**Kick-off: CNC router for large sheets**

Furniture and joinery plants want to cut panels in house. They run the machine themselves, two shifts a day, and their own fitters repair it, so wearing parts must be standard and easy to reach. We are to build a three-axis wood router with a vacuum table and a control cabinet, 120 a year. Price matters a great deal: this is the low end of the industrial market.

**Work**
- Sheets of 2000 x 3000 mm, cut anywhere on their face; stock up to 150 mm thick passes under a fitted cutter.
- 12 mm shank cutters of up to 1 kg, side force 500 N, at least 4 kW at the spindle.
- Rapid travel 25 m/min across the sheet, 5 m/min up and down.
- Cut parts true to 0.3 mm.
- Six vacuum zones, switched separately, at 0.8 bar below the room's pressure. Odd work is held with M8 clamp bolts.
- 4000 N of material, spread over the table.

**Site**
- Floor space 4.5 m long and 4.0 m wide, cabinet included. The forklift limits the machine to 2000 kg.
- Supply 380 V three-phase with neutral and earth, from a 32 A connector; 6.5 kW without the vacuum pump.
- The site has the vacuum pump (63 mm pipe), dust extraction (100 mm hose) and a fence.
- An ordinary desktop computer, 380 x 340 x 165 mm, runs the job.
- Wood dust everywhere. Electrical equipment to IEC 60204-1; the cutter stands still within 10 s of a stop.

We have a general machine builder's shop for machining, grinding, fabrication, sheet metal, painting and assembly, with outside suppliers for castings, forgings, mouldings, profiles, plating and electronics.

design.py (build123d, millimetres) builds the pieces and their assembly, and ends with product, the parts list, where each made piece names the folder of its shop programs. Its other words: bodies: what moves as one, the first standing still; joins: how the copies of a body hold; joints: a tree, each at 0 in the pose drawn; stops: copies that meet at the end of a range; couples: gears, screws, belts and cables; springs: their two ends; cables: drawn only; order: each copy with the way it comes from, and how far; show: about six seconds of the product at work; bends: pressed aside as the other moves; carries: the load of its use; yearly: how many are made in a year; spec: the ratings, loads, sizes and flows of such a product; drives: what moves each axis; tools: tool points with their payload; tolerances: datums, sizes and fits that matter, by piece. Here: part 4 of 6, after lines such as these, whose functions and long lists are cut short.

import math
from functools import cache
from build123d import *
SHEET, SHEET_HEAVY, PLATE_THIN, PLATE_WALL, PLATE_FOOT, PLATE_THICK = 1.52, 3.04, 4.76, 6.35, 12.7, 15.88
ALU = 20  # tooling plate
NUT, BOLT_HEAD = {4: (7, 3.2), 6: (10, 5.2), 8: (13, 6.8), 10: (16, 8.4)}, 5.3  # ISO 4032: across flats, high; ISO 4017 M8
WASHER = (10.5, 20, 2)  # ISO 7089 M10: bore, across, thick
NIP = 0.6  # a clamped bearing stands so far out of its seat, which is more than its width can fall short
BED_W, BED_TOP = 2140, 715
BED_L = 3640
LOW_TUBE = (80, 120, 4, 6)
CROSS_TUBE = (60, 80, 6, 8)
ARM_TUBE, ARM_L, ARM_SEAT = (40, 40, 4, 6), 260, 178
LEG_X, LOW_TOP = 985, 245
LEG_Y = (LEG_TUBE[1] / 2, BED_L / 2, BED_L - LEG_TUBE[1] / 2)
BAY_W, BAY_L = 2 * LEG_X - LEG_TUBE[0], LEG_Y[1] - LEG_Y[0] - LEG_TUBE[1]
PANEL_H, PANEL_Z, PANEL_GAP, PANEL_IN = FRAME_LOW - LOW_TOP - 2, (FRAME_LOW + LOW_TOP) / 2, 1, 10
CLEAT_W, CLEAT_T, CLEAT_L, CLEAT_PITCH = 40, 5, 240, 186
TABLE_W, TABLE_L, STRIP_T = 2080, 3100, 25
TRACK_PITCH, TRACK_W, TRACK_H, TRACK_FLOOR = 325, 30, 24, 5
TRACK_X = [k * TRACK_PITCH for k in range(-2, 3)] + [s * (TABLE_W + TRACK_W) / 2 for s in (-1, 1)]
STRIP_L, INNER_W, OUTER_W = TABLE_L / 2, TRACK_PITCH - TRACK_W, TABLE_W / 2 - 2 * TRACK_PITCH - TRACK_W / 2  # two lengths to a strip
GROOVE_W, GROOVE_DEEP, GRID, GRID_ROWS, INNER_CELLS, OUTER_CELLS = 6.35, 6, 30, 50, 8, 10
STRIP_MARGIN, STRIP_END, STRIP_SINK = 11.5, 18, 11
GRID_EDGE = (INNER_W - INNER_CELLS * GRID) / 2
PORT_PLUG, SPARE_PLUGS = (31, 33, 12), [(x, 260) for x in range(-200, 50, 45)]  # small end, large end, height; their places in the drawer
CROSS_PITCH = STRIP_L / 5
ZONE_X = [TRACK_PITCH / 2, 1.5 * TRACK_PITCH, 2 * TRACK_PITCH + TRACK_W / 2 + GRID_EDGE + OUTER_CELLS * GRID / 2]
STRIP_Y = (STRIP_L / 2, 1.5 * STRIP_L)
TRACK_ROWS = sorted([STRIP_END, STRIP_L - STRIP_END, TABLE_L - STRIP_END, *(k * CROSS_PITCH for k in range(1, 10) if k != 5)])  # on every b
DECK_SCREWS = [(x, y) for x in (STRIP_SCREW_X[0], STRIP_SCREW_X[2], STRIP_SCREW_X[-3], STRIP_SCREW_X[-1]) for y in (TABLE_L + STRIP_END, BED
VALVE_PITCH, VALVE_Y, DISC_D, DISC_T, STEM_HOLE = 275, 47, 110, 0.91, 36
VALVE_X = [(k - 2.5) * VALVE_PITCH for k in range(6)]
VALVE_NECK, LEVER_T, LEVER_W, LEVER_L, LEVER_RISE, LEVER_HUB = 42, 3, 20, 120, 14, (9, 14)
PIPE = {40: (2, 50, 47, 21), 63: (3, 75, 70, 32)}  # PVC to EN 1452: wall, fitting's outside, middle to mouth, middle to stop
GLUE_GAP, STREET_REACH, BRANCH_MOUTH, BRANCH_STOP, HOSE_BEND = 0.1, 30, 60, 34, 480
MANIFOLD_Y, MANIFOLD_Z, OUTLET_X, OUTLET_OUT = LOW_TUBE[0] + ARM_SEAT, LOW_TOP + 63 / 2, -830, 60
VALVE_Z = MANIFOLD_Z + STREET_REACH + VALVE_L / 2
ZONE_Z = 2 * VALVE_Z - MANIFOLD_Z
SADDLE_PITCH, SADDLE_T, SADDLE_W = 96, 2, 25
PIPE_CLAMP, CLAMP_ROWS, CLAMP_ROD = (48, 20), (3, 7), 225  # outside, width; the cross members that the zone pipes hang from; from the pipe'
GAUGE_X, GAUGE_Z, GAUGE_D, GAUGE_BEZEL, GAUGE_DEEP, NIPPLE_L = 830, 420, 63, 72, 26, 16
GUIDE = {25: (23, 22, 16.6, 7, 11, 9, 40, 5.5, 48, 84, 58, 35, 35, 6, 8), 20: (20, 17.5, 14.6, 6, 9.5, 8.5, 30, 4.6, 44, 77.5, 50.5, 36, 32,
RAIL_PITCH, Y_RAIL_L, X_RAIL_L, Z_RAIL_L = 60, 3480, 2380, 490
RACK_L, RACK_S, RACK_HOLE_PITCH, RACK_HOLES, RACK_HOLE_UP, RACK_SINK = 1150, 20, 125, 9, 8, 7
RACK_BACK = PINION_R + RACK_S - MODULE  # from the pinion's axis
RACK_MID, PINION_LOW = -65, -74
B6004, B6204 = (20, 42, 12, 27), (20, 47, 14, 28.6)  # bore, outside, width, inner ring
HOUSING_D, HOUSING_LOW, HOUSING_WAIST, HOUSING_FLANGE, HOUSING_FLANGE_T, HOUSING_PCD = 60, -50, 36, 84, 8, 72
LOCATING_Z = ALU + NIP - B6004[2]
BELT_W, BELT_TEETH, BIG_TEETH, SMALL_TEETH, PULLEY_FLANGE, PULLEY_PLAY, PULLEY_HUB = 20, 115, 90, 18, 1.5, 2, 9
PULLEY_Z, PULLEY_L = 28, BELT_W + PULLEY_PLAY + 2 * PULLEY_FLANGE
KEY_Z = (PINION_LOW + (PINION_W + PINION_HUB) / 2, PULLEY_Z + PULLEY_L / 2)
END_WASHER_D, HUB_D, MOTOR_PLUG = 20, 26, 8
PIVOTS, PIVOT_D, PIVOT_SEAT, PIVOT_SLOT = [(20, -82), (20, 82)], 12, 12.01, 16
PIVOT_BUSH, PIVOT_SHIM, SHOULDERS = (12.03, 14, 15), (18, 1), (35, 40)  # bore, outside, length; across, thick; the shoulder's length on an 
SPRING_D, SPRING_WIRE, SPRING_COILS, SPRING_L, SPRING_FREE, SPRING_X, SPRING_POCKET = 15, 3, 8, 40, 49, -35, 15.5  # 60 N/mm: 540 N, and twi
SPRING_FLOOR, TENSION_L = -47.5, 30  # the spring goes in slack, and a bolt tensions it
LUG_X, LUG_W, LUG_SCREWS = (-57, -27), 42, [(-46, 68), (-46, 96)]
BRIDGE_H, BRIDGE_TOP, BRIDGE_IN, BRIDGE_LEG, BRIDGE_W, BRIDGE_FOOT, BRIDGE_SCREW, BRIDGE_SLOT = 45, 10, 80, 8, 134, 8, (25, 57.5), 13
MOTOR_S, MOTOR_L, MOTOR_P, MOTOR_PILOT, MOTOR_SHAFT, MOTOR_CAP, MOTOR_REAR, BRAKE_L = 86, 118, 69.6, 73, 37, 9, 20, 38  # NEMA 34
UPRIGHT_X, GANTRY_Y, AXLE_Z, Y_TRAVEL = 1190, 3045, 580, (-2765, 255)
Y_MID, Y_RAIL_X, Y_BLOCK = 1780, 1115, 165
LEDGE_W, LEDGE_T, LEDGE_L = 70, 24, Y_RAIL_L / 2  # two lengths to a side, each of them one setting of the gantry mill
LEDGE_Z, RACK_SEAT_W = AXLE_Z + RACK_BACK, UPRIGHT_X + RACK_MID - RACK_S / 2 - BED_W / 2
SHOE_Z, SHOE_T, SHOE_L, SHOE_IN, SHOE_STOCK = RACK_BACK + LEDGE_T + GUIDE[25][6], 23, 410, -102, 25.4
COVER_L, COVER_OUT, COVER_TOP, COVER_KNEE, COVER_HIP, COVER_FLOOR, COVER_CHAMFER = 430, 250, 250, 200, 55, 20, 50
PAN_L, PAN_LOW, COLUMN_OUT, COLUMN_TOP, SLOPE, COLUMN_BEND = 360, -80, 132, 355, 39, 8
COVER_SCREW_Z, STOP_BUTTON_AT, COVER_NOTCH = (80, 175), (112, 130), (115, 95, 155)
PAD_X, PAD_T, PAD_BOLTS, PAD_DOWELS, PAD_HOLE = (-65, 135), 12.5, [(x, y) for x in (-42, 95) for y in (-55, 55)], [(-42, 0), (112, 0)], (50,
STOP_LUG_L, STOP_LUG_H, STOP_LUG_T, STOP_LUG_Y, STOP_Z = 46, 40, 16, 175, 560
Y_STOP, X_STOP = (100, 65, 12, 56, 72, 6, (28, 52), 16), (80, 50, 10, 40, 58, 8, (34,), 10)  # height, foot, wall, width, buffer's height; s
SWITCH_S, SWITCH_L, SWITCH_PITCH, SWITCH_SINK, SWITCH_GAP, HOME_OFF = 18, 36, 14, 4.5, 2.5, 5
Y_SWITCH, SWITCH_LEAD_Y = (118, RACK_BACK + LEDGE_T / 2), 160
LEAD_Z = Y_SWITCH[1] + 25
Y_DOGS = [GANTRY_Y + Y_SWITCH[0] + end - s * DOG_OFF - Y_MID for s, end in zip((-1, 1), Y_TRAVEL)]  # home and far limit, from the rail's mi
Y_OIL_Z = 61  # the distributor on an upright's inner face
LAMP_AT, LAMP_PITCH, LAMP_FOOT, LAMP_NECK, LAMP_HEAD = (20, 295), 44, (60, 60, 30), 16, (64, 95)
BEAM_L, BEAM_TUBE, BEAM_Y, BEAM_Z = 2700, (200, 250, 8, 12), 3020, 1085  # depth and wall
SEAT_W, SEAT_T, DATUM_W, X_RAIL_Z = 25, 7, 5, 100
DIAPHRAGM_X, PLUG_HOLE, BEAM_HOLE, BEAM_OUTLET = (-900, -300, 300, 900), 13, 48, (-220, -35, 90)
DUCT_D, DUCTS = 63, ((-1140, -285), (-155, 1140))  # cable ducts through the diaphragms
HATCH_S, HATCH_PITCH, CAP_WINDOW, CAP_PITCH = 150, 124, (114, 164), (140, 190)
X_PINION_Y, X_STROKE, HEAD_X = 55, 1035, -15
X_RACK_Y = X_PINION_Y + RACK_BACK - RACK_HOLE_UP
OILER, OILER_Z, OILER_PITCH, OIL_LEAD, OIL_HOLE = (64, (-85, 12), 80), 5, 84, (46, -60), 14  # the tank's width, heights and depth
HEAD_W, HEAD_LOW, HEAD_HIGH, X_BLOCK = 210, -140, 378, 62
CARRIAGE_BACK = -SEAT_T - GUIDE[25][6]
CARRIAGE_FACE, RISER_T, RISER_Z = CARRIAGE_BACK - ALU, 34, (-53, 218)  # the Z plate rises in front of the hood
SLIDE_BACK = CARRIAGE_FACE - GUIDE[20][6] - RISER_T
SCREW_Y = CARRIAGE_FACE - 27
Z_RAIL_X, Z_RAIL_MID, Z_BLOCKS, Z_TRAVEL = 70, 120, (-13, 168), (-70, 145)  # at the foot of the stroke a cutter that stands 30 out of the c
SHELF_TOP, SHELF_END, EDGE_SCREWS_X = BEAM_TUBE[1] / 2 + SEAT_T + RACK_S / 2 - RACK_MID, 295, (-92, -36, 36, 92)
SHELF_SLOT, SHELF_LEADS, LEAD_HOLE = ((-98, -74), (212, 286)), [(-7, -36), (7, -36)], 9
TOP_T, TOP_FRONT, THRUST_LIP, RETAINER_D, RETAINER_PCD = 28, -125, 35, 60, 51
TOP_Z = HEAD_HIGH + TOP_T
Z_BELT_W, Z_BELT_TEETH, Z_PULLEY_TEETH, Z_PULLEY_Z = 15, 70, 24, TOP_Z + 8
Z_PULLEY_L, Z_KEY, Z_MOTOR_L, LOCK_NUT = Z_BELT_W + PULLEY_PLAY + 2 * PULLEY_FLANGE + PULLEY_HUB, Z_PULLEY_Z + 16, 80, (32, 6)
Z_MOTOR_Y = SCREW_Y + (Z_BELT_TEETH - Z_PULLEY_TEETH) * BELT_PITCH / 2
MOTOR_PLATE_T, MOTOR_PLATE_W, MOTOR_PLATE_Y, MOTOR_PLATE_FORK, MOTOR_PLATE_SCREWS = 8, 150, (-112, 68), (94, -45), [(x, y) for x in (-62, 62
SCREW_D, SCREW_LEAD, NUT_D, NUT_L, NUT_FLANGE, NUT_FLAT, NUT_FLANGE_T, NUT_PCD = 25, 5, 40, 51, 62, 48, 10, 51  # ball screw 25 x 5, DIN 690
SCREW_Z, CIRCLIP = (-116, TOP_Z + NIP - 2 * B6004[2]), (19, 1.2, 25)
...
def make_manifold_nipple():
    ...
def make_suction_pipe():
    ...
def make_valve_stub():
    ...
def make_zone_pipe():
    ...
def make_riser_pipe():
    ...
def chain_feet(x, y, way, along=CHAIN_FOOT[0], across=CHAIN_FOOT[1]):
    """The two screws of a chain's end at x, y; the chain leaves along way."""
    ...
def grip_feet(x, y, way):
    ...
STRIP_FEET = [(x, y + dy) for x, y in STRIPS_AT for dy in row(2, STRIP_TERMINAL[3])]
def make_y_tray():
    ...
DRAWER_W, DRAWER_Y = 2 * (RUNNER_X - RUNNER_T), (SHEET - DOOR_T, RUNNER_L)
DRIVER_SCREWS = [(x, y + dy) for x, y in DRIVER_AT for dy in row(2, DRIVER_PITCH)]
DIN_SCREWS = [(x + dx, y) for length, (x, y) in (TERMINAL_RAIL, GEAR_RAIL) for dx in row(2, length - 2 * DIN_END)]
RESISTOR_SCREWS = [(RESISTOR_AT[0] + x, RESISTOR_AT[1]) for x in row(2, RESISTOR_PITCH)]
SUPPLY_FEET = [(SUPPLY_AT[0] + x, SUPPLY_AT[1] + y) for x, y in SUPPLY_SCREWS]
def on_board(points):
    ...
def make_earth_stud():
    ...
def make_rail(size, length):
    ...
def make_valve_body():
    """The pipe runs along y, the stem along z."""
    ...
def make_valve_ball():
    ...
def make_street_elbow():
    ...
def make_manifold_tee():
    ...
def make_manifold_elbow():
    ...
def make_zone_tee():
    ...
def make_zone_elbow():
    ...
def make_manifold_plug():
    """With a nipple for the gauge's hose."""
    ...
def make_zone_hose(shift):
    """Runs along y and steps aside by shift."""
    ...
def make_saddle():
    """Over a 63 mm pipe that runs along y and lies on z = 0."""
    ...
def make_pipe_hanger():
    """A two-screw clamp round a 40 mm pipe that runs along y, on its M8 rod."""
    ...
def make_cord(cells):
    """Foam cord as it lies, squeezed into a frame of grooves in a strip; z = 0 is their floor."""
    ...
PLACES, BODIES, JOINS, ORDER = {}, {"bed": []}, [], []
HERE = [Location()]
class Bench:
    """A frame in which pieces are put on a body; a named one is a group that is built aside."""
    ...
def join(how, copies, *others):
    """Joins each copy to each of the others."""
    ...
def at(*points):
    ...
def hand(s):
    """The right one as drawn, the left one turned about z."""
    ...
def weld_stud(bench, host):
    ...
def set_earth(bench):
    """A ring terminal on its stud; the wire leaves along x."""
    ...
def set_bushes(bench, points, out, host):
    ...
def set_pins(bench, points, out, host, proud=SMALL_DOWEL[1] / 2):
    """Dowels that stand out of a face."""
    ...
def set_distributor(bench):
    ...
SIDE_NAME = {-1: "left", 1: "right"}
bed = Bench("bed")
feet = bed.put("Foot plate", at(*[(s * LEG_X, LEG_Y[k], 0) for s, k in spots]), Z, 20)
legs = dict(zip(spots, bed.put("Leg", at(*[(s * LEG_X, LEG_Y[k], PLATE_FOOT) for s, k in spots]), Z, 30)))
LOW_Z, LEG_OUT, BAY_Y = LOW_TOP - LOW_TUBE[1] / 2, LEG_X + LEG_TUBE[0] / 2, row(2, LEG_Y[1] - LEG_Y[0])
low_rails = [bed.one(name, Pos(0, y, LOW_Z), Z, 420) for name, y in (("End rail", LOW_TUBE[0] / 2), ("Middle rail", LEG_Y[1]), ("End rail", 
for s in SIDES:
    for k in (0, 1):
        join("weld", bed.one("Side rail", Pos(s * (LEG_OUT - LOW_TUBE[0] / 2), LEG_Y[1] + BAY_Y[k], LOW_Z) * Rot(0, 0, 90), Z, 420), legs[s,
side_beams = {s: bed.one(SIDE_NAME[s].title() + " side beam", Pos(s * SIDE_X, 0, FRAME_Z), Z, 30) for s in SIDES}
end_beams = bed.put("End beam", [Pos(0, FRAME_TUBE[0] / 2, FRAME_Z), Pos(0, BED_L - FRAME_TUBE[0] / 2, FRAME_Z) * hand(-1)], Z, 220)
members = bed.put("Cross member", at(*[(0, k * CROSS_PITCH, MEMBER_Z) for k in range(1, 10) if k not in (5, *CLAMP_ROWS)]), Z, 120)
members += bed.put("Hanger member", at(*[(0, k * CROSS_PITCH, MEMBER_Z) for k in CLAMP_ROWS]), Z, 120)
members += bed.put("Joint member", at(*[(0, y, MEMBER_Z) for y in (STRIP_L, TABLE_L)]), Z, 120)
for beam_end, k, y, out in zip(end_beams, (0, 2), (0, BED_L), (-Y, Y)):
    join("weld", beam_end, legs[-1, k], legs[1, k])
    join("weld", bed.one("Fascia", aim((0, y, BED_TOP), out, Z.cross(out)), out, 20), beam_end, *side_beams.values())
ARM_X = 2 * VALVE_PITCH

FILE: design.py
join("weld", bed.put("Arm", [Pos(s * ARM_X, LOW_TUBE[0], LOW_TOP - ARM_TUBE[1] / 2) * Rot(0, 0, 90) for s in SIDES], Y, 20), low_rails[0])
tray_arms = bed.put("Arm", [Pos(-LEG_OUT, y, TRAY_Z - ARM_TUBE[1] / 2) * hand(-1) for y in LEG_Y[1:]], -X, 20)
for k, arm in enumerate(tray_arms):
    join("weld", arm, legs[-1, k + 1])

# Each blue panel: its name, the back of its middle, its width and its two legs
PANEL_BACK = PANEL_IN + SHEET
PANELS = [("Front panel", (0, PANEL_BACK), -Y, BAY_W, [(-1, 0), (1, 0)]), ("Rear panel", (0, BED_L - PANEL_BACK), Y, BAY_W, [(1, 2), (-1, 2)])]
PANELS += [("Side panel", (s * (LEG_OUT - PANEL_BACK), LEG_Y[1] + BAY_Y[k]), s * X, BAY_L, [(s, k), (s, k + 1)][::s]) for s in SIDES for k in (0, 1)]
panel_benches = [bed.at(aim((*middle, PANEL_Z), out, Z.cross(out))) for _, middle, out, _, _ in PANELS]
for bench, (_, _, _, width, posts) in zip(panel_benches, PANELS):
    for cleat, post in zip(bench.put("Cleat", at(*[(x, 0, 0) for x in row(2, width - CLEAT_W)]), Z, 30), posts):
        join("weld", cleat, legs[post])

for s in SIDES:
    edge = bed.at(Pos(s * BED_W / 2, Y_MID, LEDGE_Z) * hand(s))
    join("weld", [edge.one("Ledge", Pos(0, y, 0), X, 20) for y in row(2, LEDGE_L)], side_beams[s])
    join("weld", edge.one("Y rack seat", Location(), -Z, 20), side_beams[s])
tray = bed.at(Pos(TRAY_X, TRAY_Y[0], TRAY_Z))
y_tray = tray.one("Y chain tray", Location(), Z, 20)
join("weld", tray_arms, y_tray)
EARTHS = {"bed": aim((*BOX_EARTH, SHEET), Z, Y), "gantry": aim((0, *UPRIGHT_EARTH), -X, -Z), "floor": aim((*FLOOR_EARTH, CAB_LOW + SHEET_HEAVY), Z, X),
          "door": aim((DOOR_EARTH[0], SHEET - DOOR_T, DOOR_EARTH[1]), Y, -Z)}
weld_stud(tray.at(EARTHS["bed"]), y_tray)

# ---- Vacuum: manifold, valves and zone pipes
manifold = bed.aside("manifold", Pos(0, MANIFOLD_Y, MANIFOLD_Z))
last = outlet = manifold.one("Manifold elbow", Pos(OUTLET_X, 0, 0), -X, 50)
tees = []
for k, x in enumerate(VALVE_X):
    link = manifold.one("Manifold pipe" if k else "Manifold nipple", aim(([OUTLET_X, *VALVE_X][k] + PIPE[63][3], 0, 0), X), X, 60)
    tees.append(manifold.one("Manifold tee", Pos(x, 0, 0), X, 60))
    join("glue", link, last, tees[-1])
    last = tees[-1]
join("glue", manifold.one("Manifold plug", aim((VALVE_X[-1] + PIPE[63][3], 0, 0), X), X, 50), last)
bed.mount(manifold, Z * 30, -Y * 400)
suction = bed.one("Suction pipe", aim((OUTLET_X, MANIFOLD_Y + PIPE[63][3], MANIFOLD_Z), Y), Y, BED_L)
join("glue", suction, outlet)
for place, out in [(Pos(s * ARM_X, MANIFOLD_Y, LOW_TOP) * Rot(0, 0, 90), -X * 2 * MANIFOLD_Y) for s in SIDES] + [(Pos(OUTLET_X, LEG_Y[1], LOW_TOP), Y * (LEG_Y[1] + 100) + X * 200)]:
    bed.at(place).put("Pipe saddle", HERE, Z, 80, then=out)
    bed.at(place).screws(4, 8, [(x, 0, SADDLE_T) for x in row(2, SADDLE_PITCH)], Z)

VALVES, risers = [], {}
for k, x in enumerate(VALVE_X):
    name, zone = f"valve {k + 1}", int(abs(x) // VALVE_PITCH)
    zone_x, clamps = math.copysign(ZONE_X[zone], x), []
    stub = bed.one("Valve stub", aim((x, MANIFOLD_Y - BRANCH_STOP, MANIFOLD_Z), -Y), -Y, 260)
    valve = bed.aside(name + " set", Pos(x, VALVE_Y, VALVE_Z))
    front = aim(ORIGIN, -Y, X)
    body, ball = valve.step(valve.place("Valve body", [front]) + valve.place("Valve ball", [front], name), -Y, 60)
    inlet = valve.one("Street elbow", Pos(0, 0, MANIFOLD_Z - VALVE_Z) * Rot(0, 180, 0), -Z, 30)
    outlet = valve.one("Street elbow", Pos(0, 0, ZONE_Z - VALVE_Z), Z, 30)
    bed.mount(valve, -Y * 120)
    join("glue", stub, tees[k], inlet)
    hose = bed.one(("Inner", "Middle", "Outer")[zone] + " zone hose", Pos(x, VALVE_Y + PIPE[40][3], ZONE_Z) * Rot(0, 0 if x > 0 else 180, 0), Y, 40)
    tee = bed.one("Zone tee", Pos(zone_x, STRIP_Y[0], ZONE_Z), Y, 40)
    for member in CLAMP_ROWS:
        hanger = bed.aside(f"pipe hanger {k + 1}.{member}", Pos(zone_x, member * CROSS_PITCH, ZONE_Z))
        clamps += hanger.put("Pipe hanger", HERE, Z, 20)
        hanger.put("Nut M8", at((0, 0, BED_TOP - CROSS_TUBE[1] - NUT[8][1] - ZONE_Z)), Z, 30)
        bed.mount(hanger, -Z * 30, Y * 100, Z * 400)
    run = bed.one("Zone pipe", aim((zone_x, STRIP_Y[0] + PIPE[40][3], ZONE_Z), Y), Y, PIPE_L["zone"])
    join("clamp", clamps, run)
    elbow = bed.one("Zone elbow", Pos(zone_x, STRIP_Y[1], ZONE_Z), Y, 40)
    join("glue", hose, outlet, tee)
    join("glue", run, tee, elbow)
    for y, base in zip(STRIP_Y, (tee, elbow)):
        risers[k, y] = bed.one("Riser pipe", Pos(zone_x, y, ZONE_Z + PIPE[40][3]), Z, 310)
        join("glue", risers[k, y], base)
    VALVES.append((name, body, ball, bed.at(Pos(x, VALVE_Y, VALVE_Z) * front, name)))

# ---- Table
bed.put("Track", at(*[(x, 0, BED_TOP) for x in TRACK_X]), Z, 30)
bed.buttons(5, 12, [(x, y, BED_TOP + TRACK_FLOOR) for x in TRACK_X for y in TRACK_ROWS], Z)
STRIPS, CORDS = [], []
for (k, y), riser in risers.items():
    s, zone = (1, k - 3) if k > 2 else (-1, 2 - k)
    kind, width, cells = ("Outer", OUTER_W, OUTER_CELLS) if zone == 2 else ("Inner", INNER_W, INNER_CELLS)
    field = bed.at(Pos(s * (zone * TRACK_PITCH + TRACK_W / 2), y, BED_TOP + STRIP_T) * hand(s))
    STRIPS.append(field.one(kind + " strip", Location(), Z, 40))
    join("glue", riser, STRIPS[-1])  # with silicone, so that a worn strip still lifts off
    field.screws(6, 20, at_z(-STRIP_SINK, strip_screws(width)), Z)
    CORDS.append(field.one(kind + " cord", Pos(GRID_EDGE + cells * GRID / 2, 0, -GROOVE_DEEP), Z, 20))  # laid anew inside the edge of a smaller sheet, and a bare port is plugged
    join("press", CORDS[-1], STRIPS[-1])
bed.put("Deck", at((0, TABLE_L, BED_TOP)), Z, 30)
bed.buttons(6, 12, at_z(BED_TOP + SHEET_HEAVY, DECK_SCREWS), Z)


# ---- Rails, racks and stops
def lay_rail(bench, name, size, length, blocks, body):
    """Screws a rail down along the bench's x, and runs its two blocks on from the far end, their oil elbows facing each other."""
    bench.put(name, HERE, Z, 30)
    m = GUIDE[size][13]
    bench.screws(m, size, [(x, 0, GUIDE[size][1] - GUIDE[size][5]) for x in rail_holes(length)], Z)
    for s, x in zip(SIDES, blocks):
        bench.put(f"Rail block {size}", [Pos(x, 0, 0) * hand(-s)], X, round(length / 2 - x + 60), body)


def lay_racks(bench, sections):
    racks = [bench.one("Rack", Pos(0, y, 0), Z, 30) for y in row(sections, RACK_L)]
    bench.screws(6, 25, [(RACK_BACK - RACK_HOLE_UP, y, RACK_S / 2 - RACK_SINK) for y in rack_holes(sections)], Z)
    return racks


def set_stop(bench, name, stop):
    bench.put(name, HERE, Z, 30)
    bench.screws(stop[5], 20, at_z(stop[2], stop_screws(stop)), Z)
    buffer = bench.fasten("Buffer", [(0, 0, stop[4])], -X, 30)[0]
    bench.fasten("Nut M8", [(stop[2], 0, stop[4])], X, 15)
    return buffer


def set_dog(bench, name, height):
    """A bolt with a lock nut, whose head the axis's switch sees."""
    bench.put("Nut M8", HERE, Z, 15)
    bench.put(name, at((0, 0, height - SWITCH_S - SWITCH_GAP - BOLT_HEAD)), Z, 35)


def set_chain_end(bench, name):
    """The bench stands under the hanger."""
    bench.put(name, at((0, 0, -CHAIN_SHOE)), -Z, 20)
    bench.buttons(6, 12, at_z(PLATE_THIN, chain_feet(0, 0, X)), Z)


def set_switch(bench):
    bench.put("Home switch", HERE, Z, 25)
    bench.screws(4, 20, [(x, 0, SWITCH_S - SWITCH_SINK) for x in row(2, SWITCH_PITCH)], Z)


y_racks, y_buffers = {}, {}
for s in SIDES:
    lay_rail(bed.at(aim((s * Y_RAIL_X, Y_MID, LEDGE_Z + LEDGE_T), Z, Y)), "Y rail", 25, Y_RAIL_L, [GANTRY_Y - Y_MID + y for y in row(2, 2 * Y_BLOCK)], "gantry")
    y_racks[s] = lay_racks(bed.at(aim((s * (UPRIGHT_X + RACK_MID), Y_MID, AXLE_Z), s * X, Z)), 3)[0 if s > 0 else -1]
    y_buffers[s] = [set_stop(bed.at(aim((s * BED_W / 2, y, STOP_Z), s * X, end * Y)), "Y stop", Y_STOP) for end, y in zip(SIDES, Y_STOP_FACES)]
    for y in Y_DOGS:
        set_dog(bed.at(aim((s * (BED_W / 2 + LEDGE_W), Y_MID + y, LEDGE_Z + LEDGE_T / 2), s * X)), "Home dog M8x20", UPRIGHT_X - PLATE_THICK - BED_W / 2 - LEDGE_W)

# ---- Gantry
gantry = Bench("gantry")
uprights, lugs = {s: gantry.at(Pos(s * UPRIGHT_X, GANTRY_Y, AXLE_Z)) for s in SIDES}, {}
pads = {s: Pos(0, PAD_Y, COLUMN_TOP) * hand(s) for s in SIDES}
Y_OIL_BARS = {s: aim((-s * PLATE_THICK, 0, Y_OIL_Z), -s * X, -s * Y) for s in SIDES}
for s in SIDES:
    upright = uprights[s].aside(SIDE_NAME[s] + " upright")
    plate = upright.one("Upright plate", Pos(0 if s > 0 else PLATE_THICK, 0, 0), s * X, 30)
    join("weld", upright.one("Shoe", Pos(0, 0, SHOE_Z) * hand(s), -s * X, 20), plate)
    lugs[s] = upright.put("Stop lug", [aim((-s * PLATE_THICK, end * STOP_LUG_Y, STOP_Z - AXLE_Z), -end * Y, -s * X) for end in SIDES], -s * X, 20)
    join("weld", lugs[s], plate)
    column = upright.one(SIDE_NAME[s].title() + " column", Location(), s * X, 20)
    top = upright.one("Upright pad", pads[s], Z, 20)
    join("weld", column, plate, top)
    join("weld", top, plate)
    if s < 0:
        weld_stud(upright.at(EARTHS["gantry"]), plate)
    join("press", upright.at(pads[s]).put("Dowel", at(*at_z(0.5, PAD_DOWELS)), Z, 30), top)
    set_switch(upright.at(aim((-s * PLATE_THICK, *Y_SWITCH), -s * X, Y)))
    set_distributor(upright.at(Y_OIL_BARS[s]))
    set_bushes(upright, [(0, y, LEAD_Z) for y in row(2, 2 * SWITCH_LEAD_Y)], s * X, plate)
    if s < 0:
        set_earth(upright.at(EARTHS["gantry"]))
        hanger = upright.aside("y hanger")
        hanger.put("Y chain hanger", HERE, Z, 20)
        set_chain_end(hanger.at(aim((Y_CHAIN_X + UPRIGHT_X, Y_CHAIN_END, HANGER_Z), Z, Y)), "Y chain end")
        upright.mount(hanger, -Z * 60)
        upright.buttons(6, 16, at_x(PLATE_THICK + PLATE_THIN, HANGER_SCREWS), X)
    uprights[s].mount(upright, s * X * 160)
    uprights[s].at(hand(s)).screws(6, 30, at_z(SHOE_Z + SHOE_T, Y_BLOCK_SCREWS), Z)

beam = gantry.at(Pos(0, BEAM_Y, BEAM_Z))
girder, (BEAM_DEEP, BEAM_HIGH, BEAM_WALL, _) = beam.aside("beam"), BEAM_TUBE
tube = girder.one("Beam", Location(), Z, 20)
diaphragms = {}
for x in sorted(DIAPHRAGM_X, key=abs):
    diaphragms[x] = girder.one("Diaphragm", aim((x, BEAM_DEEP / 2, 0), X, Y), X * math.copysign(1, x), BEAM_L / 2 - abs(x) + 20)
    join("weld", diaphragms[x], tube)
caps = {s: aim((s * (BEAM_L / 2 - PLATE_WALL), BEAM_DEEP / 2, 0), s * X, s * Y) for s in SIDES}
for s in SIDES:
    join("weld", girder.one("Cap frame", caps[s], s * X, 20), tube)
    join("weld", girder.one("Beam foot", Pos(s * UPRIGHT_X, BEAM_DEEP / 2, -BEAM_HIGH / 2 - PAD_T) * hand(s), -Z, 20), tube)
    join("weld", girder.one("X rail seat", aim((0, 0, s * X_RAIL_Z), -Y, -s * X), -Y, 20), tube)
join("weld", girder.one("X rack seat", Pos(0, X_RACK_Y, BEAM_HIGH / 2), Z, 20), tube)
for s, name, (start, end) in zip(SIDES, ("Short duct", "Long duct"), DUCTS):
    duct = girder.one(name, aim((start, BEAM_DEEP / 2, BEAM_OUTLET[1]), X), s * X, BEAM_L / 2 + DUCT_D * 3)
    join("glue", duct, *[plate for x, plate in diaphragms.items() if start < x < end])
join("snap", girder.fasten("Beam grommet", [(s * (UPRIGHT_X + PAD_HOLE[0]), BEAM_DEEP / 2, BEAM_WALL - BEAM_HIGH / 2) for s in SIDES], -Z, 30), tube)
beam.mount(girder, Z * 40)
for s in SIDES:
    for x in (PAD_BOLTS[0][0], PAD_BOLTS[-1][0]):
        uprights[s].at(pads[s]).fasten("Cap screw M12x35", [(x, y, 0) for y in row(2, 2 * PAD_BOLTS[-1][1])], -Z, 160, then=X * math.copysign(100, x))
for s in SIDES:
    lay_rail(beam.at(aim((0, -SEAT_T, s * X_RAIL_Z), -Y, X)), "X rail", 25, X_RAIL_L, [HEAD_X + x for x in row(2, 2 * X_BLOCK)], "carriage")
x_rack = lay_racks(beam.at(aim((0, X_PINION_Y, SHELF_TOP + RACK_MID), Z, Y)), 2)[1]
x_buffers = [set_stop(beam.at(aim((s * X_STOP_FACE, 0, 0), -Y, s * X)), "X stop", X_STOP) for s in SIDES]
for x in X_DOGS:
    set_dog(beam.at(aim((x, 0, X_SWITCH[1]), -Y)), "Home dog M8x30", -CARRIAGE_BACK)


# ---- The three reduction units
def set_bearing(bench, name, z, way, travel, shaft, body):
    inner, _ = bench.step(bench.place(name + " inner ring", at((0, 0, z)), body) + bench.place(name + " outer ring", at((0, 0, z))), way, travel)
    join("press", inner, shaft)


def set_retainer(bench, face):
    """Clamps the outer ring that stands proud of a face."""
    bench.put("Bearing retainer", at((0, 0, face + NIP)), Z, 45)
    bench.buttons(4, 10, at_z(face + NIP + SHEET_HEAVY, ring(RETAINER_PCD)), Z)


def set_pulley(bench, name, place, way, length, body):
    """A pulley with a hub and a set screw."""
    pulley = bench.one(name, place, way, 45, body)
    bench.at(place).fasten("Set screw", [(0, HUB_D / 2, length - PULLEY_HUB / 2)], Y, 12, body)
    return pulley


DRIVES = {}


def set_unit(seat_bench, name, rack, wall, pivot):
    shaft_body, rotor = name + " pinion", name + " rotor"
    unit, top = seat_bench.aside(name + " unit"), PULLEY_Z + PULLEY_L
    shaft = unit.one("Pinion shaft", Location(), Z, 20, shaft_body)
    set_bearing(unit, "Bearing 6204", HOUSING_LOW, -Z, 45, shaft, shaft_body)
    unit.put("Bearing housing", HERE, Z, 110)
    set_bearing(unit, "Bearing 6004", LOCATING_Z, Z, 55, shaft, shaft_body)
    base = unit.one("Drive plate", Location(), Z, 60)
    join("press", unit.put("Pivot bush", at((*PIVOTS[0], 0)), -Z, 25), base)
    unit.screws(5, 20, at_z(-HOUSING_FLANGE_T, ring(HOUSING_PCD)), -Z)
    set_retainer(unit, ALU)
    unit.put("Key", at(*[(0, 0, z) for z in KEY_Z]), X, 15, shaft_body)
    pinion = unit.one("Pinion", Location(), -Z, 35, shaft_body)
    big = unit.one("Big pulley", Pos(0, 0, PULLEY_Z), Z, 35, shaft_body)
    for z, out in ((PINION_LOW, -Z), (top, Z)):
        unit.fasten("End washer", [(0, 0, z)], out, 10, shaft_body)
        unit.buttons(5, 12, [Z * z + out * SHEET_HEAVY], out, shaft_body)
    belt = unit.lay("Reduction belt", Pos(0, 0, PULLEY_Z + PULLEY_L / 2), "wound")
    unit.put("Motor bridge", at((MOTOR_X, 0, ALU)), Z, 50)
    unit.fasten("Flange screw", [(MOTOR_X + x, y, ALU + BRIDGE_FOOT) for x, y in BRIDGE_SCREWS], Z, 45)
    motor, flange = unit.aside(name + " motor"), aim((MOTOR_X, 0, ALU + BRIDGE_H), -Z, X)
    case, axle = motor.step(motor.place("Axis motor", [flange * Rot(0, 0, 180)]) + motor.place("Axis motor shaft", [flange], rotor), Z, 20)
    small = set_pulley(motor, "Small pulley", Pos(MOTOR_X, 0, PULLEY_Z), -Z, PULLEY_L + PULLEY_HUB, rotor)
    unit.mount(motor, Z * 50)
    unit.screws(6, 20, at_z(ALU + BRIDGE_H + MOTOR_CAP, grid(MOTOR_P, MOTOR_P, (MOTOR_X, 0))), Z)
    seat_bench.mount(unit, -X * 3.5, Z * 100)
    seat_bench.put("Pivot shim", at(*at_z(ALU, PIVOTS)), Z, 20)
    seat_bench.put(pivot, at(*at_z(ALU + PIVOT_SHIM[1], PIVOTS)), Z, 65)
    for s, place in zip(SIDES, PIVOTS):  # the shoulder is let into the wall, and the lock nut takes up the play until the plate just swings
        seat_bench.fasten("Washer M10", [(*place, -wall)], -Z, 17, then=s * Y * 200)
        seat_bench.fasten("Nyloc nut M10", [(*place, -wall - WASHER[2])], -Z, 15, then=s * Y * 200)
    spring = seat_bench.one("Mesh spring", aim((SPRING_X, PIVOTS[1][1], ALU / 2), X), -X, 15)
    seat_bench.put("Spring seat", [aim((SPRING_X, PIVOTS[1][1], ALU / 2), X)], -X, 10)
    lug = seat_bench.aside(name + " lug")
    lug.put("Spring lug", HERE, Z, 20)
    lug.fasten("Nut M8", [(LUG_X[0], PIVOTS[1][1], ALU / 2)], -X)
    lug.fasten(f"Tension bolt M8x{TENSION_L}", [(SPRING_X - SHEET_HEAVY - TENSION_L, PIVOTS[1][1], ALU / 2)], -X, 35)
    seat_bench.mount(lug, -X * 14)
    seat_bench.screws(5, 25, at_z(ALU - 5.5, LUG_SCREWS), Z)
    DRIVES[name] = dict(bench=seat_bench, rack=rack, pinion=pinion, big=big, small=small, belt=belt, motor=[case, axle], spring=spring)


for s in SIDES:
    set_unit(uprights[s].at(aim(ORIGIN, s * X, Z)), SIDE_NAME[s], y_racks[s], PLATE_THICK, "Shoulder screw")

# ---- Head
head = beam.at(Pos(HEAD_X, 0, 0), "carriage")
X_OIL_BAR, Z_OIL_BAR = aim((0, CARRIAGE_BACK, X_OIL_Z), Y, -X), aim((0, SLIDE_BACK, Z_OIL_Z), Y, Z)
plate = head.aside("carriage plate")
carriage = plate.one("Carriage", Location(), -Y, 20)
set_switch(plate.at(aim((X_SWITCH[0], CARRIAGE_BACK, X_SWITCH[1]), Y, X)))
set_switch(plate.at(aim((Z_SWITCH[0], CARRIAGE_FACE, Z_SWITCH[1]), -Y, Z)))
set_bushes(plate, at_y(CARRIAGE_FACE, [Z_LEAD, Z_OIL_LEAD]), -Y, carriage)
set_pins(plate, at_y(CARRIAGE_FACE, FOOT_PINS), -Y, carriage)
set_pins(plate, at_y(CARRIAGE_FACE, RAIL_PINS), -Y, carriage, RAIL_PIN_OUT)
set_distributor(plate.at(X_OIL_BAR))
head.mount(plate, -Y * 60)
head.screws(6, 20, at_y(CARRIAGE_FACE + 7, X_BLOCK_SCREWS), -Y)
shelf = head.aside("shelf")
set_bushes(shelf, at_z(SHELF_TOP, SHELF_LEADS), Z, shelf.one("Shelf", Location(), Z, 20))
hanger = shelf.aside("x hanger")
hanger.put("X chain hanger", HERE, Z, 20)
set_chain_end(hanger.at(Pos(X_CHAIN_END, X_CHAIN_Y, X_CHAIN_Z + CHAIN_TALL + CHAIN_SHOE)), "X chain end")
shelf.mount(hanger, -Z * 20)
shelf.buttons(6, 16, at_z(SHELF_TOP - ALU - PLATE_THIN, X_HANGER_SCREWS), -Z)
head.mount(shelf, Y * 400)
head.screws(8, 25, [(x, CARRIAGE_FACE + 9, SHELF_TOP - ALU / 2) for x in EDGE_SCREWS_X], -Y)
set_unit(head.at(aim((0, X_PINION_Y, SHELF_TOP), Z, Y)), "cross", x_rack, ALU, "Long shoulder screw")
for s in SIDES:
    lay_rail(head.at(aim((s * Z_RAIL_X, CARRIAGE_FACE, Z_RAIL_MID), -Y, Z)), "Z rail", 20, Z_RAIL_L, [z - Z_RAIL_MID for z in Z_BLOCKS], "slide")
head.put("Foot block", HERE, -Y, 20)
head.screws(6, 50, at_y(CARRIAGE_FACE - BLOCK_DEEP + 10, FOOT_SCREWS), -Y)

column, NUT_Z = head.at(Pos(0, SCREW_Y, 0)), NUT_BOX_Z + NUT_BOX_H
spindle_set = column.aside("ball screw")
ball_screw, ball_nut = spindle_set.step(spindle_set.place("Ball screw", HERE, "z screw") + spindle_set.place("Ball nut", at((0, 0, NUT_Z)), "slide"), Z, 20)
nut_housing = spindle_set.one("Nut housing", Pos(0, -SCREW_Y, 0), -Z, 190, "slide")
spindle_set.screws(6, 20, [(x, y - SCREW_Y, NUT_Z + NUT_FLANGE_T) for x, y in NUT_SCREWS], Z, "slide")
set_bearing(spindle_set, "Bearing 6004", SCREW_Z[0] - B6004[2], -Z, 25, ball_screw, "z screw")
circlip = spindle_set.one("Circlip", Pos(0, 0, SCREW_Z[0] - B6004[2]), -Z, 10, "z screw")
join("snap", circlip, ball_screw)
column.mount(spindle_set, Z * 45, -Y * 80)
low_buffers = head.fasten("Small buffer", at_z(HEAD_LOW + FOOT_H, LOW_BUFFERS), Z, then=-Y * 40)
lid = head.aside("top plate")
set_pins(lid, at_z(HEAD_HIGH, TOP_PINS), -Z, lid.one("Top plate", Location(), Z, 20))
high_buffers = lid.fasten("Small buffer", at_z(HEAD_HIGH, HIGH_BUFFERS), -Z)
head.mount(lid, Z * 100)
head.screws(8, 35, [(x, CARRIAGE_BACK - ALU / 2, TOP_Z - 9) for x in EDGE_SCREWS_X], Z)
set_bearing(column, "Thrust pair", SCREW_Z[1], Z, 70, ball_screw, "z screw")
column.put("Lock nut", at((0, 0, TOP_Z + NIP)), Z, 45, "z screw")
set_retainer(column, TOP_Z)
column.put("Key", at((0, 0, Z_KEY)), X, 15, "z screw")
hub_down = Pos(0, 0, Z_PULLEY_Z + Z_PULLEY_L) * Rot(180, 0, 0)
screw_pulley = set_pulley(column, "Z pulley", hub_down, Z, Z_PULLEY_L, "z screw")
motor = head.aside("z motor")
motor.put("Z motor plate", at((0, 0, TOP_Z)), Z, 20)
flange = Pos(0, Z_MOTOR_Y, TOP_Z)
z_motor = motor.step(motor.place("Z motor", [flange * Rot(0, 0, 90)]) + motor.place("Z motor shaft", [flange], "z rotor"), -Z, 50)
motor.screws(6, 16, at_z(TOP_Z - MOTOR_CAP, grid(MOTOR_P, MOTOR_P, (0, Z_MOTOR_Y))), -Z)
motor_pulley = set_pulley(motor, "Z pulley", Pos(0, Z_MOTOR_Y, 0) * hub_down, Z, Z_PULLEY_L, "z rotor")
head.mount(motor, Z * 170)
head.fasten("Flange screw", at_z(TOP_Z + MOTOR_PLATE_T, MOTOR_PLATE_SCREWS), Z, 45)
z_belt = column.lay("Z belt", Pos(0, 0, Z_PULLEY_Z + (Z_PULLEY_L + PULLEY_HUB) / 2) * Rot(0, 0, 90), "wound")

slide = head.at(body="slide")
z_plate, z_risers = slide.aside("z plate"), []
pins = set_pins(z_plate, at_y(SLIDE_BACK, PLATE_PINS), Y, z_plate.one("Z plate", Location(), -Y, 20))
for s, pair in zip(SIDES, (pins[:2], pins[2:4])):
    z_risers += z_plate.put("Riser", at((s * Z_RAIL_X, SLIDE_BACK, 0)), Y, 20)
    join("press", pair, z_risers[-1])
set_dog(z_plate.at(aim((Z_DOG[0], SLIDE_BACK, Z_DOG[1]), Y)), "Home dog M8x50", CARRIAGE_FACE - SLIDE_BACK)
set_distributor(z_plate.at(Z_OIL_BAR))
slide.mount(z_plate, -Y * 90)
slide.screws(5, 50, at_y(SLIDE_BACK - ALU + 9.5, Z_BLOCK_SCREWS), -Y)
slide.screws(6, 25, at_y(SLIDE_BACK - ALU + 7, NUT_BOX_SCREWS), -Y)
quill = slide.aside("spindle set")
axis = quill.at(Pos(0, SPINDLE_Y, 0))
spindle_body, spindle_shaft = axis.step(axis.place("Spindle body", HERE) + axis.place("Spindle shaft", HERE, "spindle"), -Y, 20)
axis.put("Spindle cowl", HERE, Z, 20)
axis.put("Spindle plug", at((*SPINDLE_PLUG[:2], SPINDLE_Z[1] + COWL_H)), Z, 20)
quill.put("Spindle plate", HERE, Y, 20)
quill.screws(8, 20, at_y(ADAPTER_FACE + ADAPTER_T - 9, SPINDLE_SCREWS), Y)
quill.put("Rod holder", HERE, -Y, 20)
quill.screws(5, 20, at_y(ADAPTER_FACE + ADAPTER_T - 6, HOLDER_SCREWS), Y)
collet = axis.one("Collet nut", Location(), -Z, 50, "spindle")
join("clamp", axis.one("Cutter", Location(), -Z, 75, "spindle"), collet)
axis.put("Shoe rod", at((ROD_X, 0, 0)), Z, 230)
KNOB_X = ROD_X - ROD_D / 2 + ROD_FLAT - KNOB_STUD
axis.fasten("Clamp knob", [(KNOB_X, 0, KNOB_Z[0])], -X)
shoe = axis.aside("dust shoe")
shell = shoe.one("Dust shoe", Location(), Z, 20)
shoe.put("Nut M6", [aim((ROD_X - DUST_LUG + NUT_WALL, 0, KNOB_Z[1]), X, Z)], Z, 30)
brush = shoe.one("Brush", Location(), -Z, 20)
join("glue", brush, shell)
axis.mount(shoe, -Z * 190)
axis.fasten("Clamp knob", [(KNOB_X, 0, KNOB_Z[1])], -X)
slide.mount(quill, -Y * 60)
slide.screws(8, 30, at_y(ADAPTER_FACE, ADAPTER_SCREWS), -Y)


# ---- Chains, covers and fittings
def set_gland(bench, m, then=None):
    bench.put(f"Gland M{m}", HERE, Z, 25)
    bench.fasten(f"Gland nut M{m}", [(0, 0, -SHEET)], -Z, 40, then=then)


def set_operator(bench, name):
    behind = {"Stop button": "Stop contacts", "Signal lamp": "Lamp holder", "Start selector": "Start contacts", "Selector": "Selector contacts", "Blanking plug": "Fixing ring"}[name]
    bench.put(name, HERE, Z, 20)
    bench.fasten(behind, [(0, 0, -SHEET)], -Z, 15)


def set_chain(bench, name):
    """The bench stands at the fixed end."""
    bench.put("Cord grip", HERE, Z, 45)
    bench.screws(4, 45, at_z(CHAIN_H, grip_feet(0, 0, X)), Z)
    bench.fasten("Nyloc nut M4", at_z(-SHEET, grip_feet(0, 0, X)), -Z, 15)
    bench.lay(name, Location(), "threaded")
    bench.fasten("Button screw M6x16", at_z(CHAIN_BAR[1], chain_feet(0, 0, X)), Z, 90, then=Y * 100)
    bench.fasten("Nyloc nut M6", at_z(-SHEET, chain_feet(0, 0, X)), -Z, 15)


Y_CHAIN_REACH, X_CHAIN_REACH = GANTRY_Y + Y_CHAIN_END - Y_CHAIN_FIXED, HEAD_X + X_CHAIN_END - X_CHAIN_FIXED
y_chain = bed.at(aim((Y_CHAIN_X, Y_CHAIN_FIXED, TRAY_Z + SHEET), Z, Y))
set_chain(y_chain, "Y chain")
hatch = beam.at(aim((BEAM_OUTLET[0], BEAM_DEEP, BEAM_OUTLET[1]), Y, X))
lid = hatch.one("Beam hatch", Location(), Z, 20)
hatch.buttons(5, 10, at_z(SHEET, grid(HATCH_PITCH, HATCH_PITCH)), Z)
join("snap", hatch.put("Shelf grommet", HERE, Z, 15), lid)
beam.put("X chain tray", HERE, Y, 30)
beam.buttons(6, 10, [(x, BEAM_DEEP + SHEET, X_CHAIN_Z + X_TRAY_BACK - 15) for x in X_TRAY_SCREWS], Y)
x_chain = beam.at(Pos(X_CHAIN_FIXED, X_CHAIN_Y, X_CHAIN_Z))
set_chain(x_chain, "X chain")
tray.put("Terminal strip", at(*at_z(SHEET, STRIPS_AT)), Z, 80)
tray.screws(4, 12, at_z(SHEET + 4, STRIP_FEET), Z)
tray.fasten("Nyloc nut M4", at_z(0, STRIP_FEET), -Z, 12)
set_earth(tray.at(EARTHS["bed"]))
for s in SIDES:
    join("press", tray.fasten("Clinch nut", [(s * (TRAY_W / 2 - SHEET), y, TRAY_H / 2) for y in BOX_SCREWS], -s * X, 8), y_tray)
box = tray.aside("junction box")
box.put("Junction box", HERE, Z, 20)
set_gland(box.at(aim((0, -2 * SHEET, BOX_GLAND_Z), -Y, X)), 50)
tray.mount(box, Z * 90, -X * 170)
for s in SIDES:
    tray.buttons(5, 8, [(s * (TRAY_W / 2 + SHEET), y, TRAY_H / 2) for y in BOX_SCREWS], s * X)

for s in SIDES:
    cover = uprights[s].aside(SIDE_NAME[s] + " cover")
    skin = cover.one("Cover shell", hand(s), s * X, 20)
    for end in SIDES:
        join("weld", cover.one(SIDE_NAME[-end * s].title() + " cover end", hand(-end), end * Y, 30), skin)
    front, rear = (cover.at(aim((s * STOP_BUTTON_AT[0], end * COVER_L / 2, STOP_BUTTON_AT[1]), end * Y, X)) for end in SIDES)
    set_operator(front, "Stop button")
    set_gland(rear, 20) if s < 0 else set_operator(rear, "Blanking plug")
    uprights[s].mount(cover, s * X * 220)
    for end in SIDES:
        uprights[s].buttons(5, 10, [(-s * PLATE_THICK / 2, end * COVER_L / 2, z) for z in COVER_SCREW_Z], end * Y)
    cap = beam.at(caps[s])
    lid = cap.one("Beam cap", Location(), Z, 20)
    cap.buttons(5, 12, at_z(PLATE_WALL, grid(*CAP_PITCH)), Z)
    join("snap", cap.put("Oil line grommet", at((*OIL_LEAD, 0)), Z, 15), lid)
    oiler = cap.at(Pos(0, OILER_Z, PLATE_WALL))
    oiler.put("Oiler tank", HERE, Z, 20)
    oiler.screws(6, 12, [(x, 0, 4) for x in row(2, OILER_PITCH)], Z)
    oiler.put("Oiler cap", HERE, Y, 20)
    oiler.put("Oiler lever", HERE, Y, 20)
lamp = uprights[-1].at(Pos(-COLUMN_OUT, *LAMP_AT))
lamp.put("Work lamp", HERE, -X, 15)
lamp.screws(5, 10, [(-4, y, 0) for y in row(2, LAMP_PITCH)], -X)

hood = head.aside("hood")
roof = hood.one("Hood top", Location(), Z, 20)
join("weld", [hood.one("Hood left side", Pos(-HEAD_W / 2 - SHEET, 0, 0), -X, 20), hood.one("Hood right side", Pos(HEAD_W / 2, 0, 0), X, 20)], roof)
set_gland(hood.at(aim((HEAD_W / 2 + SHEET, *HOOD_GLAND), X, Y)), 25)
head.mount(hood, Z * 330)
for s in SIDES:
    head.buttons(5, 10, at_x(s * (HEAD_W / 2 + SHEET), HOOD_SCREWS), s * X)

# ---- Panels and levers
for bench, (name, _, _, width, _) in zip(panel_benches, PANELS):
    if name == "Front panel":
        sheet = bench.aside("front panel")
        face = sheet.one(name, Location(), Z, 20)
        join("glue", sheet.put("Valve disc", at(*[(x, VALVE_Z - PANEL_Z, SHEET) for x in VALVE_X]), Z, 10), face)
        gauge = sheet.at(Pos(GAUGE_X, GAUGE_Z - PANEL_Z, SHEET))
        for part in ("Gauge case", "Gauge dial", "Gauge pointer"):
            gauge.put(part, HERE, Z, 50)
        join("press", ["Gauge pointer-1", "Gauge case-1"], "Gauge dial-1")
        gauge.put("Gauge ring", at((0, 0, -SHEET)), -Z, 50)
        bench.mount(sheet, Z * 70)
    elif name == "Rear panel":
        bench.put(name, HERE, Z, OUTLET_OUT + 30)
    else:
        bench.put(name, HERE, Z, 30)
    bench.buttons(5, 8, at_z(SHEET, grid(width - CLEAT_W, CLEAT_PITCH)), Z)
levers = []
for _, _, _, bench in VALVES:
    levers.append(bench.one("Valve lever", Location(), Z, 20))
    bench.fasten("Nut M8", [(0, 0, VALVE_NECK + 0.1 + LEVER_T)], Z)

# ---- Cabinet
cabinet = bed.at(Pos(CAB_X, CAB_Y, 0))
shell = cabinet.aside("cabinet")
floor = shell.one("Cabinet floor", Pos(0, 0, CAB_LOW) * Rot(0, 180, 0), Z, 20)
weld_stud(shell.at(EARTHS["floor"]), floor)
walls = {-1: shell.one("Cabinet left side", Location(), -X, 40)}
rear = shell.one("Cabinet rear", aim((0, CAB_DEEP - 2 * SHEET, CAB_LOW), Y, -X), X, 60)
SHELF_Z = [z + SHELF_UP for z in DOOR_LINES[1:4]]
tiers = shell.put("Cabinet shelf", at(*[(0, 0, z) for z in SHELF_Z]), X, 60) + shell.put("Cabinet top", at((0, 0, CAB_TOP)), X, 60)
join("weld", shell.one("Screen post", Pos(0, CAB_DEEP - 2 * SHEET, 0), -Y, 30), rear)
walls[1] = shell.one("Cabinet right side", Location(), X, 40)
join("weld", [floor, *tiers], *walls.values(), rear)
join("weld", rear, *walls.values())
runners = {s: shell.at(aim((s * RUNNER_X, RUNNER_Y, DRAWER_Z), -s * X, Y)) for s in SIDES}
for s in SIDES:
    join("weld", runners[s].one("Runner bar", Location(), Z, 40), walls[s])
HINGE_X, pins, door_stops = CAB_W / 2 + HINGE_D / 2, [], []
for _, _, heights in DOORS.values():
    pins += shell.put("Hinge pin", at(*[(HINGE_X, HINGE_Y, z) for z in heights]), X, 15)
    door_stops += shell.put("Door stop", at(*[(CAB_W / 2, HINGE_Y - HINGE_D / 2, z - DOOR_STOP[2]) for z in heights]), X, 15)
join("weld", pins + door_stops, walls[1])
for x, y in [(s * CASTOR_X, y) for s in SIDES for y in CASTOR_Y]:
    castor = shell.at(Pos(x, y, CAB_LOW) * Rot(0, 0, 55 if y < CAB_DEEP / 2 else -90))
    castor.step(castor.place("Castor fork", HERE) + castor.place("Castor wheel", HERE), -Z, 25)
    shell.fasten("Nyloc nut M10", [(x, y, CAB_LOW + SHEET_HEAVY)], Z, 60, then=-Y * (y + 30))
cabinet.mount(shell, -Y * 700)
set_earth(cabinet.at(EARTHS["floor"]))
for grommet, tier in zip(cabinet.put("Shelf grommet", at(*[(*SHELF_HOLE[:2], z - SHEET) for z in SHELF_Z]), Z, 15), tiers):
    join("snap", grommet, tier)

runners, tracks, blades = {s: cabinet.at(aim((s * RUNNER_X, RUNNER_Y, DRAWER_Z), -s * X, Y)) for s in SIDES}, [], []
for bench in runners.values():
    tracks += bench.put("Runner track", HERE, Z, 30)
    bench.buttons(4, 6, [(x, 0, 1) for x in RUNNER_SCREWS], Z)
fan, pc_fan = [cabinet.at(aim((SHEET - CAB_W / 2, *place), X, Y)) for place in (FAN_AT, PC_FAN_AT)]
for bench in (fan, pc_fan):
    bench.put("Fan", HERE, Z, 30)
for place, length in ((FAN_AT, 40), (VENT_AT, 10), (PC_FAN_AT, 40), (PC_VENT_AT, 10)):
    vent = cabinet.at(aim((-CAB_W / 2, *place), -X, Y))
    vent.put("Filter frame", HERE, Z, 20)
    vent.buttons(4, length, at_z(FILTER_WALL, grid(FAN_PITCH, FAN_PITCH)), Z)
    vent.put("Filter mat", HERE, Z, 20)
    vent.put("Filter grille", HERE, Z, 20)
for bench in (fan, pc_fan):
    bench.put("Fan guard", at((0, 0, FAN_T)), Z, 20)
    bench.fasten("Nyloc nut M4", at_z(FAN_T + GUARD_T, grid(FAN_PITCH, FAN_PITCH)), Z)
for place in (VENT_AT, PC_VENT_AT):
    cabinet.fasten("Nyloc nut M4", at_x(SHEET - CAB_W / 2, grid(FAN_PITCH, FAN_PITCH, place)), X, 60, then=-Y * CAB_DEEP)
set_gland(cabinet.at(aim((CAB_W / 2, *CAB_GLAND), X, Y)), 50, -X * CAB_DEEP)
inlet = cabinet.at(aim((CAB_W / 2, *CAB_INLET), X, Y))
inlet.put("Mains inlet", HERE, Z, 30)
inlet.fasten("Button screw M4x6", at_z(-SHEET, grid(INLET_PITCH, INLET_PITCH)), -Z, 40, then=-X * CAB_DEEP)

BACK_Y = CAB_DEEP - 2 * SHEET - BACK_OFF - PLATE_THIN
back = cabinet.at(aim((0, BACK_Y, BACK_Z), -Y, X))
back.put("Plate standoff", at(*at_z(-PLATE_THIN - BACK_OFF, BACK_SCREWS)), Z, 40)
back.buttons(6, 10, at_z(-PLATE_THIN - BACK_OFF - SHEET, BACK_SCREWS), -Z)
wired = back.aside("backplate")
backplate = wired.one("Backplate", Location(), Z, 20)
join("weld", wired.fasten("Weld nut", [(*TOROID_AT, -PLATE_THIN)], -Z), backplate)
wired.put("Stepper driver", at(*at_z(0, DRIVER_AT)), Z, 20)
wired.buttons(4, 8, at_z(FOOT_T, DRIVER_SCREWS), Z)
wired.put("Inverter", at((*INVERTER_AT, 0)), Z, 20)
wired.buttons(4, 8, at_z(FOOT_T, grid(*INVERTER_PITCH, INVERTER_AT)), Z)
wired.put("Supply 24 V", at((*SUPPLY_AT, 0)), Z, 20)
wired.fasten("Button screw M3x6", at_z(SUPPLY_FOOT, SUPPLY_FEET), Z, 45)
wired.put("Transformer", at((*TOROID_AT, 0)), Z, 20)
wired.screws(8, 60, [(*TOROID_AT, TOROID[1] - TOROID_DISH)], Z)
dins = {rail: wired.one(name, Pos(*rail[1], 0), Z, 20) for name, rail in (("Top-hat rail", TERMINAL_RAIL), ("Switchgear rail", GEAR_RAIL))}
wired.buttons(4, 6, at_z(1, DIN_SCREWS), Z)
for name, size in (("Main breaker", MAIN_BREAKER), ("Control breaker", CONTROL_BREAKER), ("Contactor", CONTACTOR), ("Transformer breaker", TOROID_BREAKER), ("Safety relay", SAFETY_RELAY),
                   ("Terminal row", TERMINALS)):
    w, _, _, x, _, rail = size
    join("clamp", wired.one(name, Pos(x, rail[1][1], 0), X, BACK_W / 2 - x + w), dins[rail])
wired.put("Brake resistor", at((*RESISTOR_AT, 0)), Z, 20)
wired.buttons(4, 8, at_z(FOOT_T, RESISTOR_SCREWS), Z)
board_screws = on_board(BOARD_SCREWS)
wired.put("Board standoff", at(*at_z(0, board_screws)), Z, 20)
wired.buttons(3, 8, at_z(-PLATE_THIN, board_screws), -Z)
wired.put("Interface board", at((*BOARD_AT, BOARD_OFF)), Z, 20)
wired.buttons(3, 6, at_z(BOARD_OFF + BOARD[2], board_screws), Z)
back.mount(wired, Z * 560)
back.buttons(6, 12, at_z(0, BACK_SCREWS), Z)
join("rests", cabinet.one("Computer", Pos(0, 50 + PC[1] / 2, SHELF_Z[0]), -Y, 420), tiers[0])


def front_of(k):
    return aim((0, -DOOR_T, sum(bay(k)) / 2), Y, X)


drawer = cabinet.aside("drawer", body="drawer")
drawer_tray = drawer.one("Drawer tray", Pos(0, sum(DRAWER_Y) / 2, DRAWER_Z - DRAWER_H / 2), Z, 20)

join("weld", drawer.one("Drawer front", front_of(2), -Y, 30), drawer_tray)
drawer.put("Pull", [aim((0, -DOOR_T, PULL_Z), -Y, X)], -Y, 20)
drawer.buttons(4, 10, [(x, SHEET - DOOR_T, PULL_Z) for x in row(2, PULL_PITCH)], Y)
join("rests", drawer.one("Keyboard", Pos(0, KEYBOARD[1] / 2 + 10, DRAWER_Z - DRAWER_H / 2 + SHEET), Z, 90), drawer_tray)
join("rests", drawer.put("Port plug", at(*at_z(DRAWER_Z - DRAWER_H / 2 + SHEET, SPARE_PLUGS)), Z, 50), drawer_tray)
for s in SIDES:
    runner = drawer.at(aim((s * RUNNER_X, RUNNER_Y, DRAWER_Z), -s * X, Y))
    blades += runner.put("Runner blade", HERE, -Z, 30)
    runner.buttons(4, 5, [(x, 0, RUNNER_T + SHEET) for x in DRAWER_SCREWS], Z)

LOCKS = {}
for name, (k, lock_z, heights) in DOORS.items():
    body, key = name.lower(), name.lower() + " lock"
    leaf = cabinet.aside(body, body=body)
    pan_copy = leaf.one(name, front_of(k), -Y, 20)
    join("weld", leaf.put("Hinge socket", at(*[(HINGE_X, HINGE_Y, z) for z in heights]), X, 15), pan_copy)
    if k == 0:
        weld_stud(leaf.at(EARTHS["door"]), pan_copy)
    lock = leaf.at(aim((LOCK_X, -DOOR_T, lock_z + LOCK_PIVOT), -Y, X))
    housing, handle = lock.step(lock.place("Lock housing", HERE) + lock.place("Lock handle", HERE, key), Z, 35)
    lock.buttons(4, 6, [(0, y - LOCK_PIVOT, -SHEET) for y in LOCK_SCREWS], -Z)
    LOCKS[body] = (lock, housing, handle, lock.one("Lock cam", Location(), -Z, 10, key))
    if k == 0:
        set_earth(leaf.at(EARTHS["door"]))
        for x, operator_name in zip(BUTTON_X, ("Stop button", "Signal lamp", "Start selector", "Selector", "Selector")):
            set_operator(leaf.at(aim((x, -DOOR_T, BUTTON_Z), -Y, X)), operator_name)
    if k == 3:
        cabinet.mount(drawer, -Y * 440)  # once the door below it hangs
        join("glue", leaf.one("Pane", aim((WINDOW_X, SHEET - DOOR_T, WINDOW_Z), Y, X), Y, 30), pan_copy)
    cabinet.mount(leaf, Z * HINGE_LIFT, X * 20, -Y * 80)


# ======== The product

def copies(name, piece):
    return [place * piece for place in PLACES[name]]


if __name__ == "__main__":
    assembly = Compound(children=[
        *copies("Foot plate", make_foot_plate()),  # Foot plate
        *copies("Leg", make_leg()),  # Leg
        *copies("End rail", make_end_rail()),  # End rail
        *copies("Middle rail", make_middle_rail()),  # Middle rail
        *copies("Side rail", make_side_rail()),  # Side rail
        *copies("Left side beam", make_left_side_beam()),  # Left side beam
        *copies("Right side beam", make_right_side_beam()),  # Right side beam
        *copies("End beam", make_end_beam()),  # End beam
        *copies("Cross member", make_cross_member()),  # Cross member
        *copies("Hanger member", make_hanger_member()),  # Hanger member
        *copies("Joint member", make_joint_member()),  # Joint member
        *copies("Fascia", make_fascia()),  # Fascia
        *copies("Arm", make_arm()),  # Arm
        *copies("Cleat", make_cleat()),  # Cleat
        *copies("Ledge", make_ledge()),  # Ledge
        *copies("Y rack seat", make_y_rack_seat()),  # Y rack seat
        *copies("Y chain tray", make_y_tray()),  # Y chain tray
        *copies("Earth stud", make_earth_stud()),  # Earth stud
        *copies("Manifold elbow", make_manifold_elbow()),  # Manifold elbow
        *copies("Manifold nipple", make_manifold_nipple()),  # Manifold nipple
        *copies("Manifold tee", make_manifold_tee()),  # Manifold tee
        *copies("Manifold pipe", make_manifold_pipe()),  # Manifold pipe
        *copies("Manifold plug", make_manifold_plug()),  # Manifold plug
        *copies("Suction pipe", make_suction_pipe()),  # Suction pipe
        *copies("Pipe saddle", make_saddle()),  # Pipe saddle
        *copies("Pipe hanger", make_pipe_hanger()),  # Pipe hanger
        *copies("Valve stub", make_valve_stub()),  # Valve stub
        *copies("Valve body", make_valve_body()),  # Valve body
        *copies("Valve ball", make_valve_ball()),  # Valve ball
        *copies("Street elbow", make_street_elbow()),  # Street elbow
        *copies("Outer zone hose", make_zone_hose(ZONE_X[2] - VALVE_X[5])),  # Outer zone hose
        *copies("Zone tee", make_zone_tee()),  # Zone tee
        *copies("Zone pipe", make_zone_pipe()),  # Zone pipe
        *copies("Zone elbow", make_zone_elbow()),  # Zone elbow
        *copies("Riser pipe", make_riser_pipe()),  # Riser pipe
        *copies("Middle zone hose", make_zone_hose(ZONE_X[1] - VALVE_X[4])),  # Middle zone hose
        *copies("Inner zone hose", make_zone_hose(ZONE_X[0] - VALVE_X[3])),  # Inner zone hose
        *copies("Track", make_track()),  # Track
        *copies("Outer strip", make_outer_strip()),  # Outer strip
        *copies("Inner strip", make_inner_strip()),  # Inner strip
        *copies("Outer cord", make_cord(OUTER_CELLS)),  # Outer cord
        *copies("Inner cord", make_cord(INNER_CELLS)),  # Inner cord
        *copies("Deck", make_deck()),  # Deck
        *copies("Y rail", make_rail(25, Y_RAIL_L)),  # Y rail
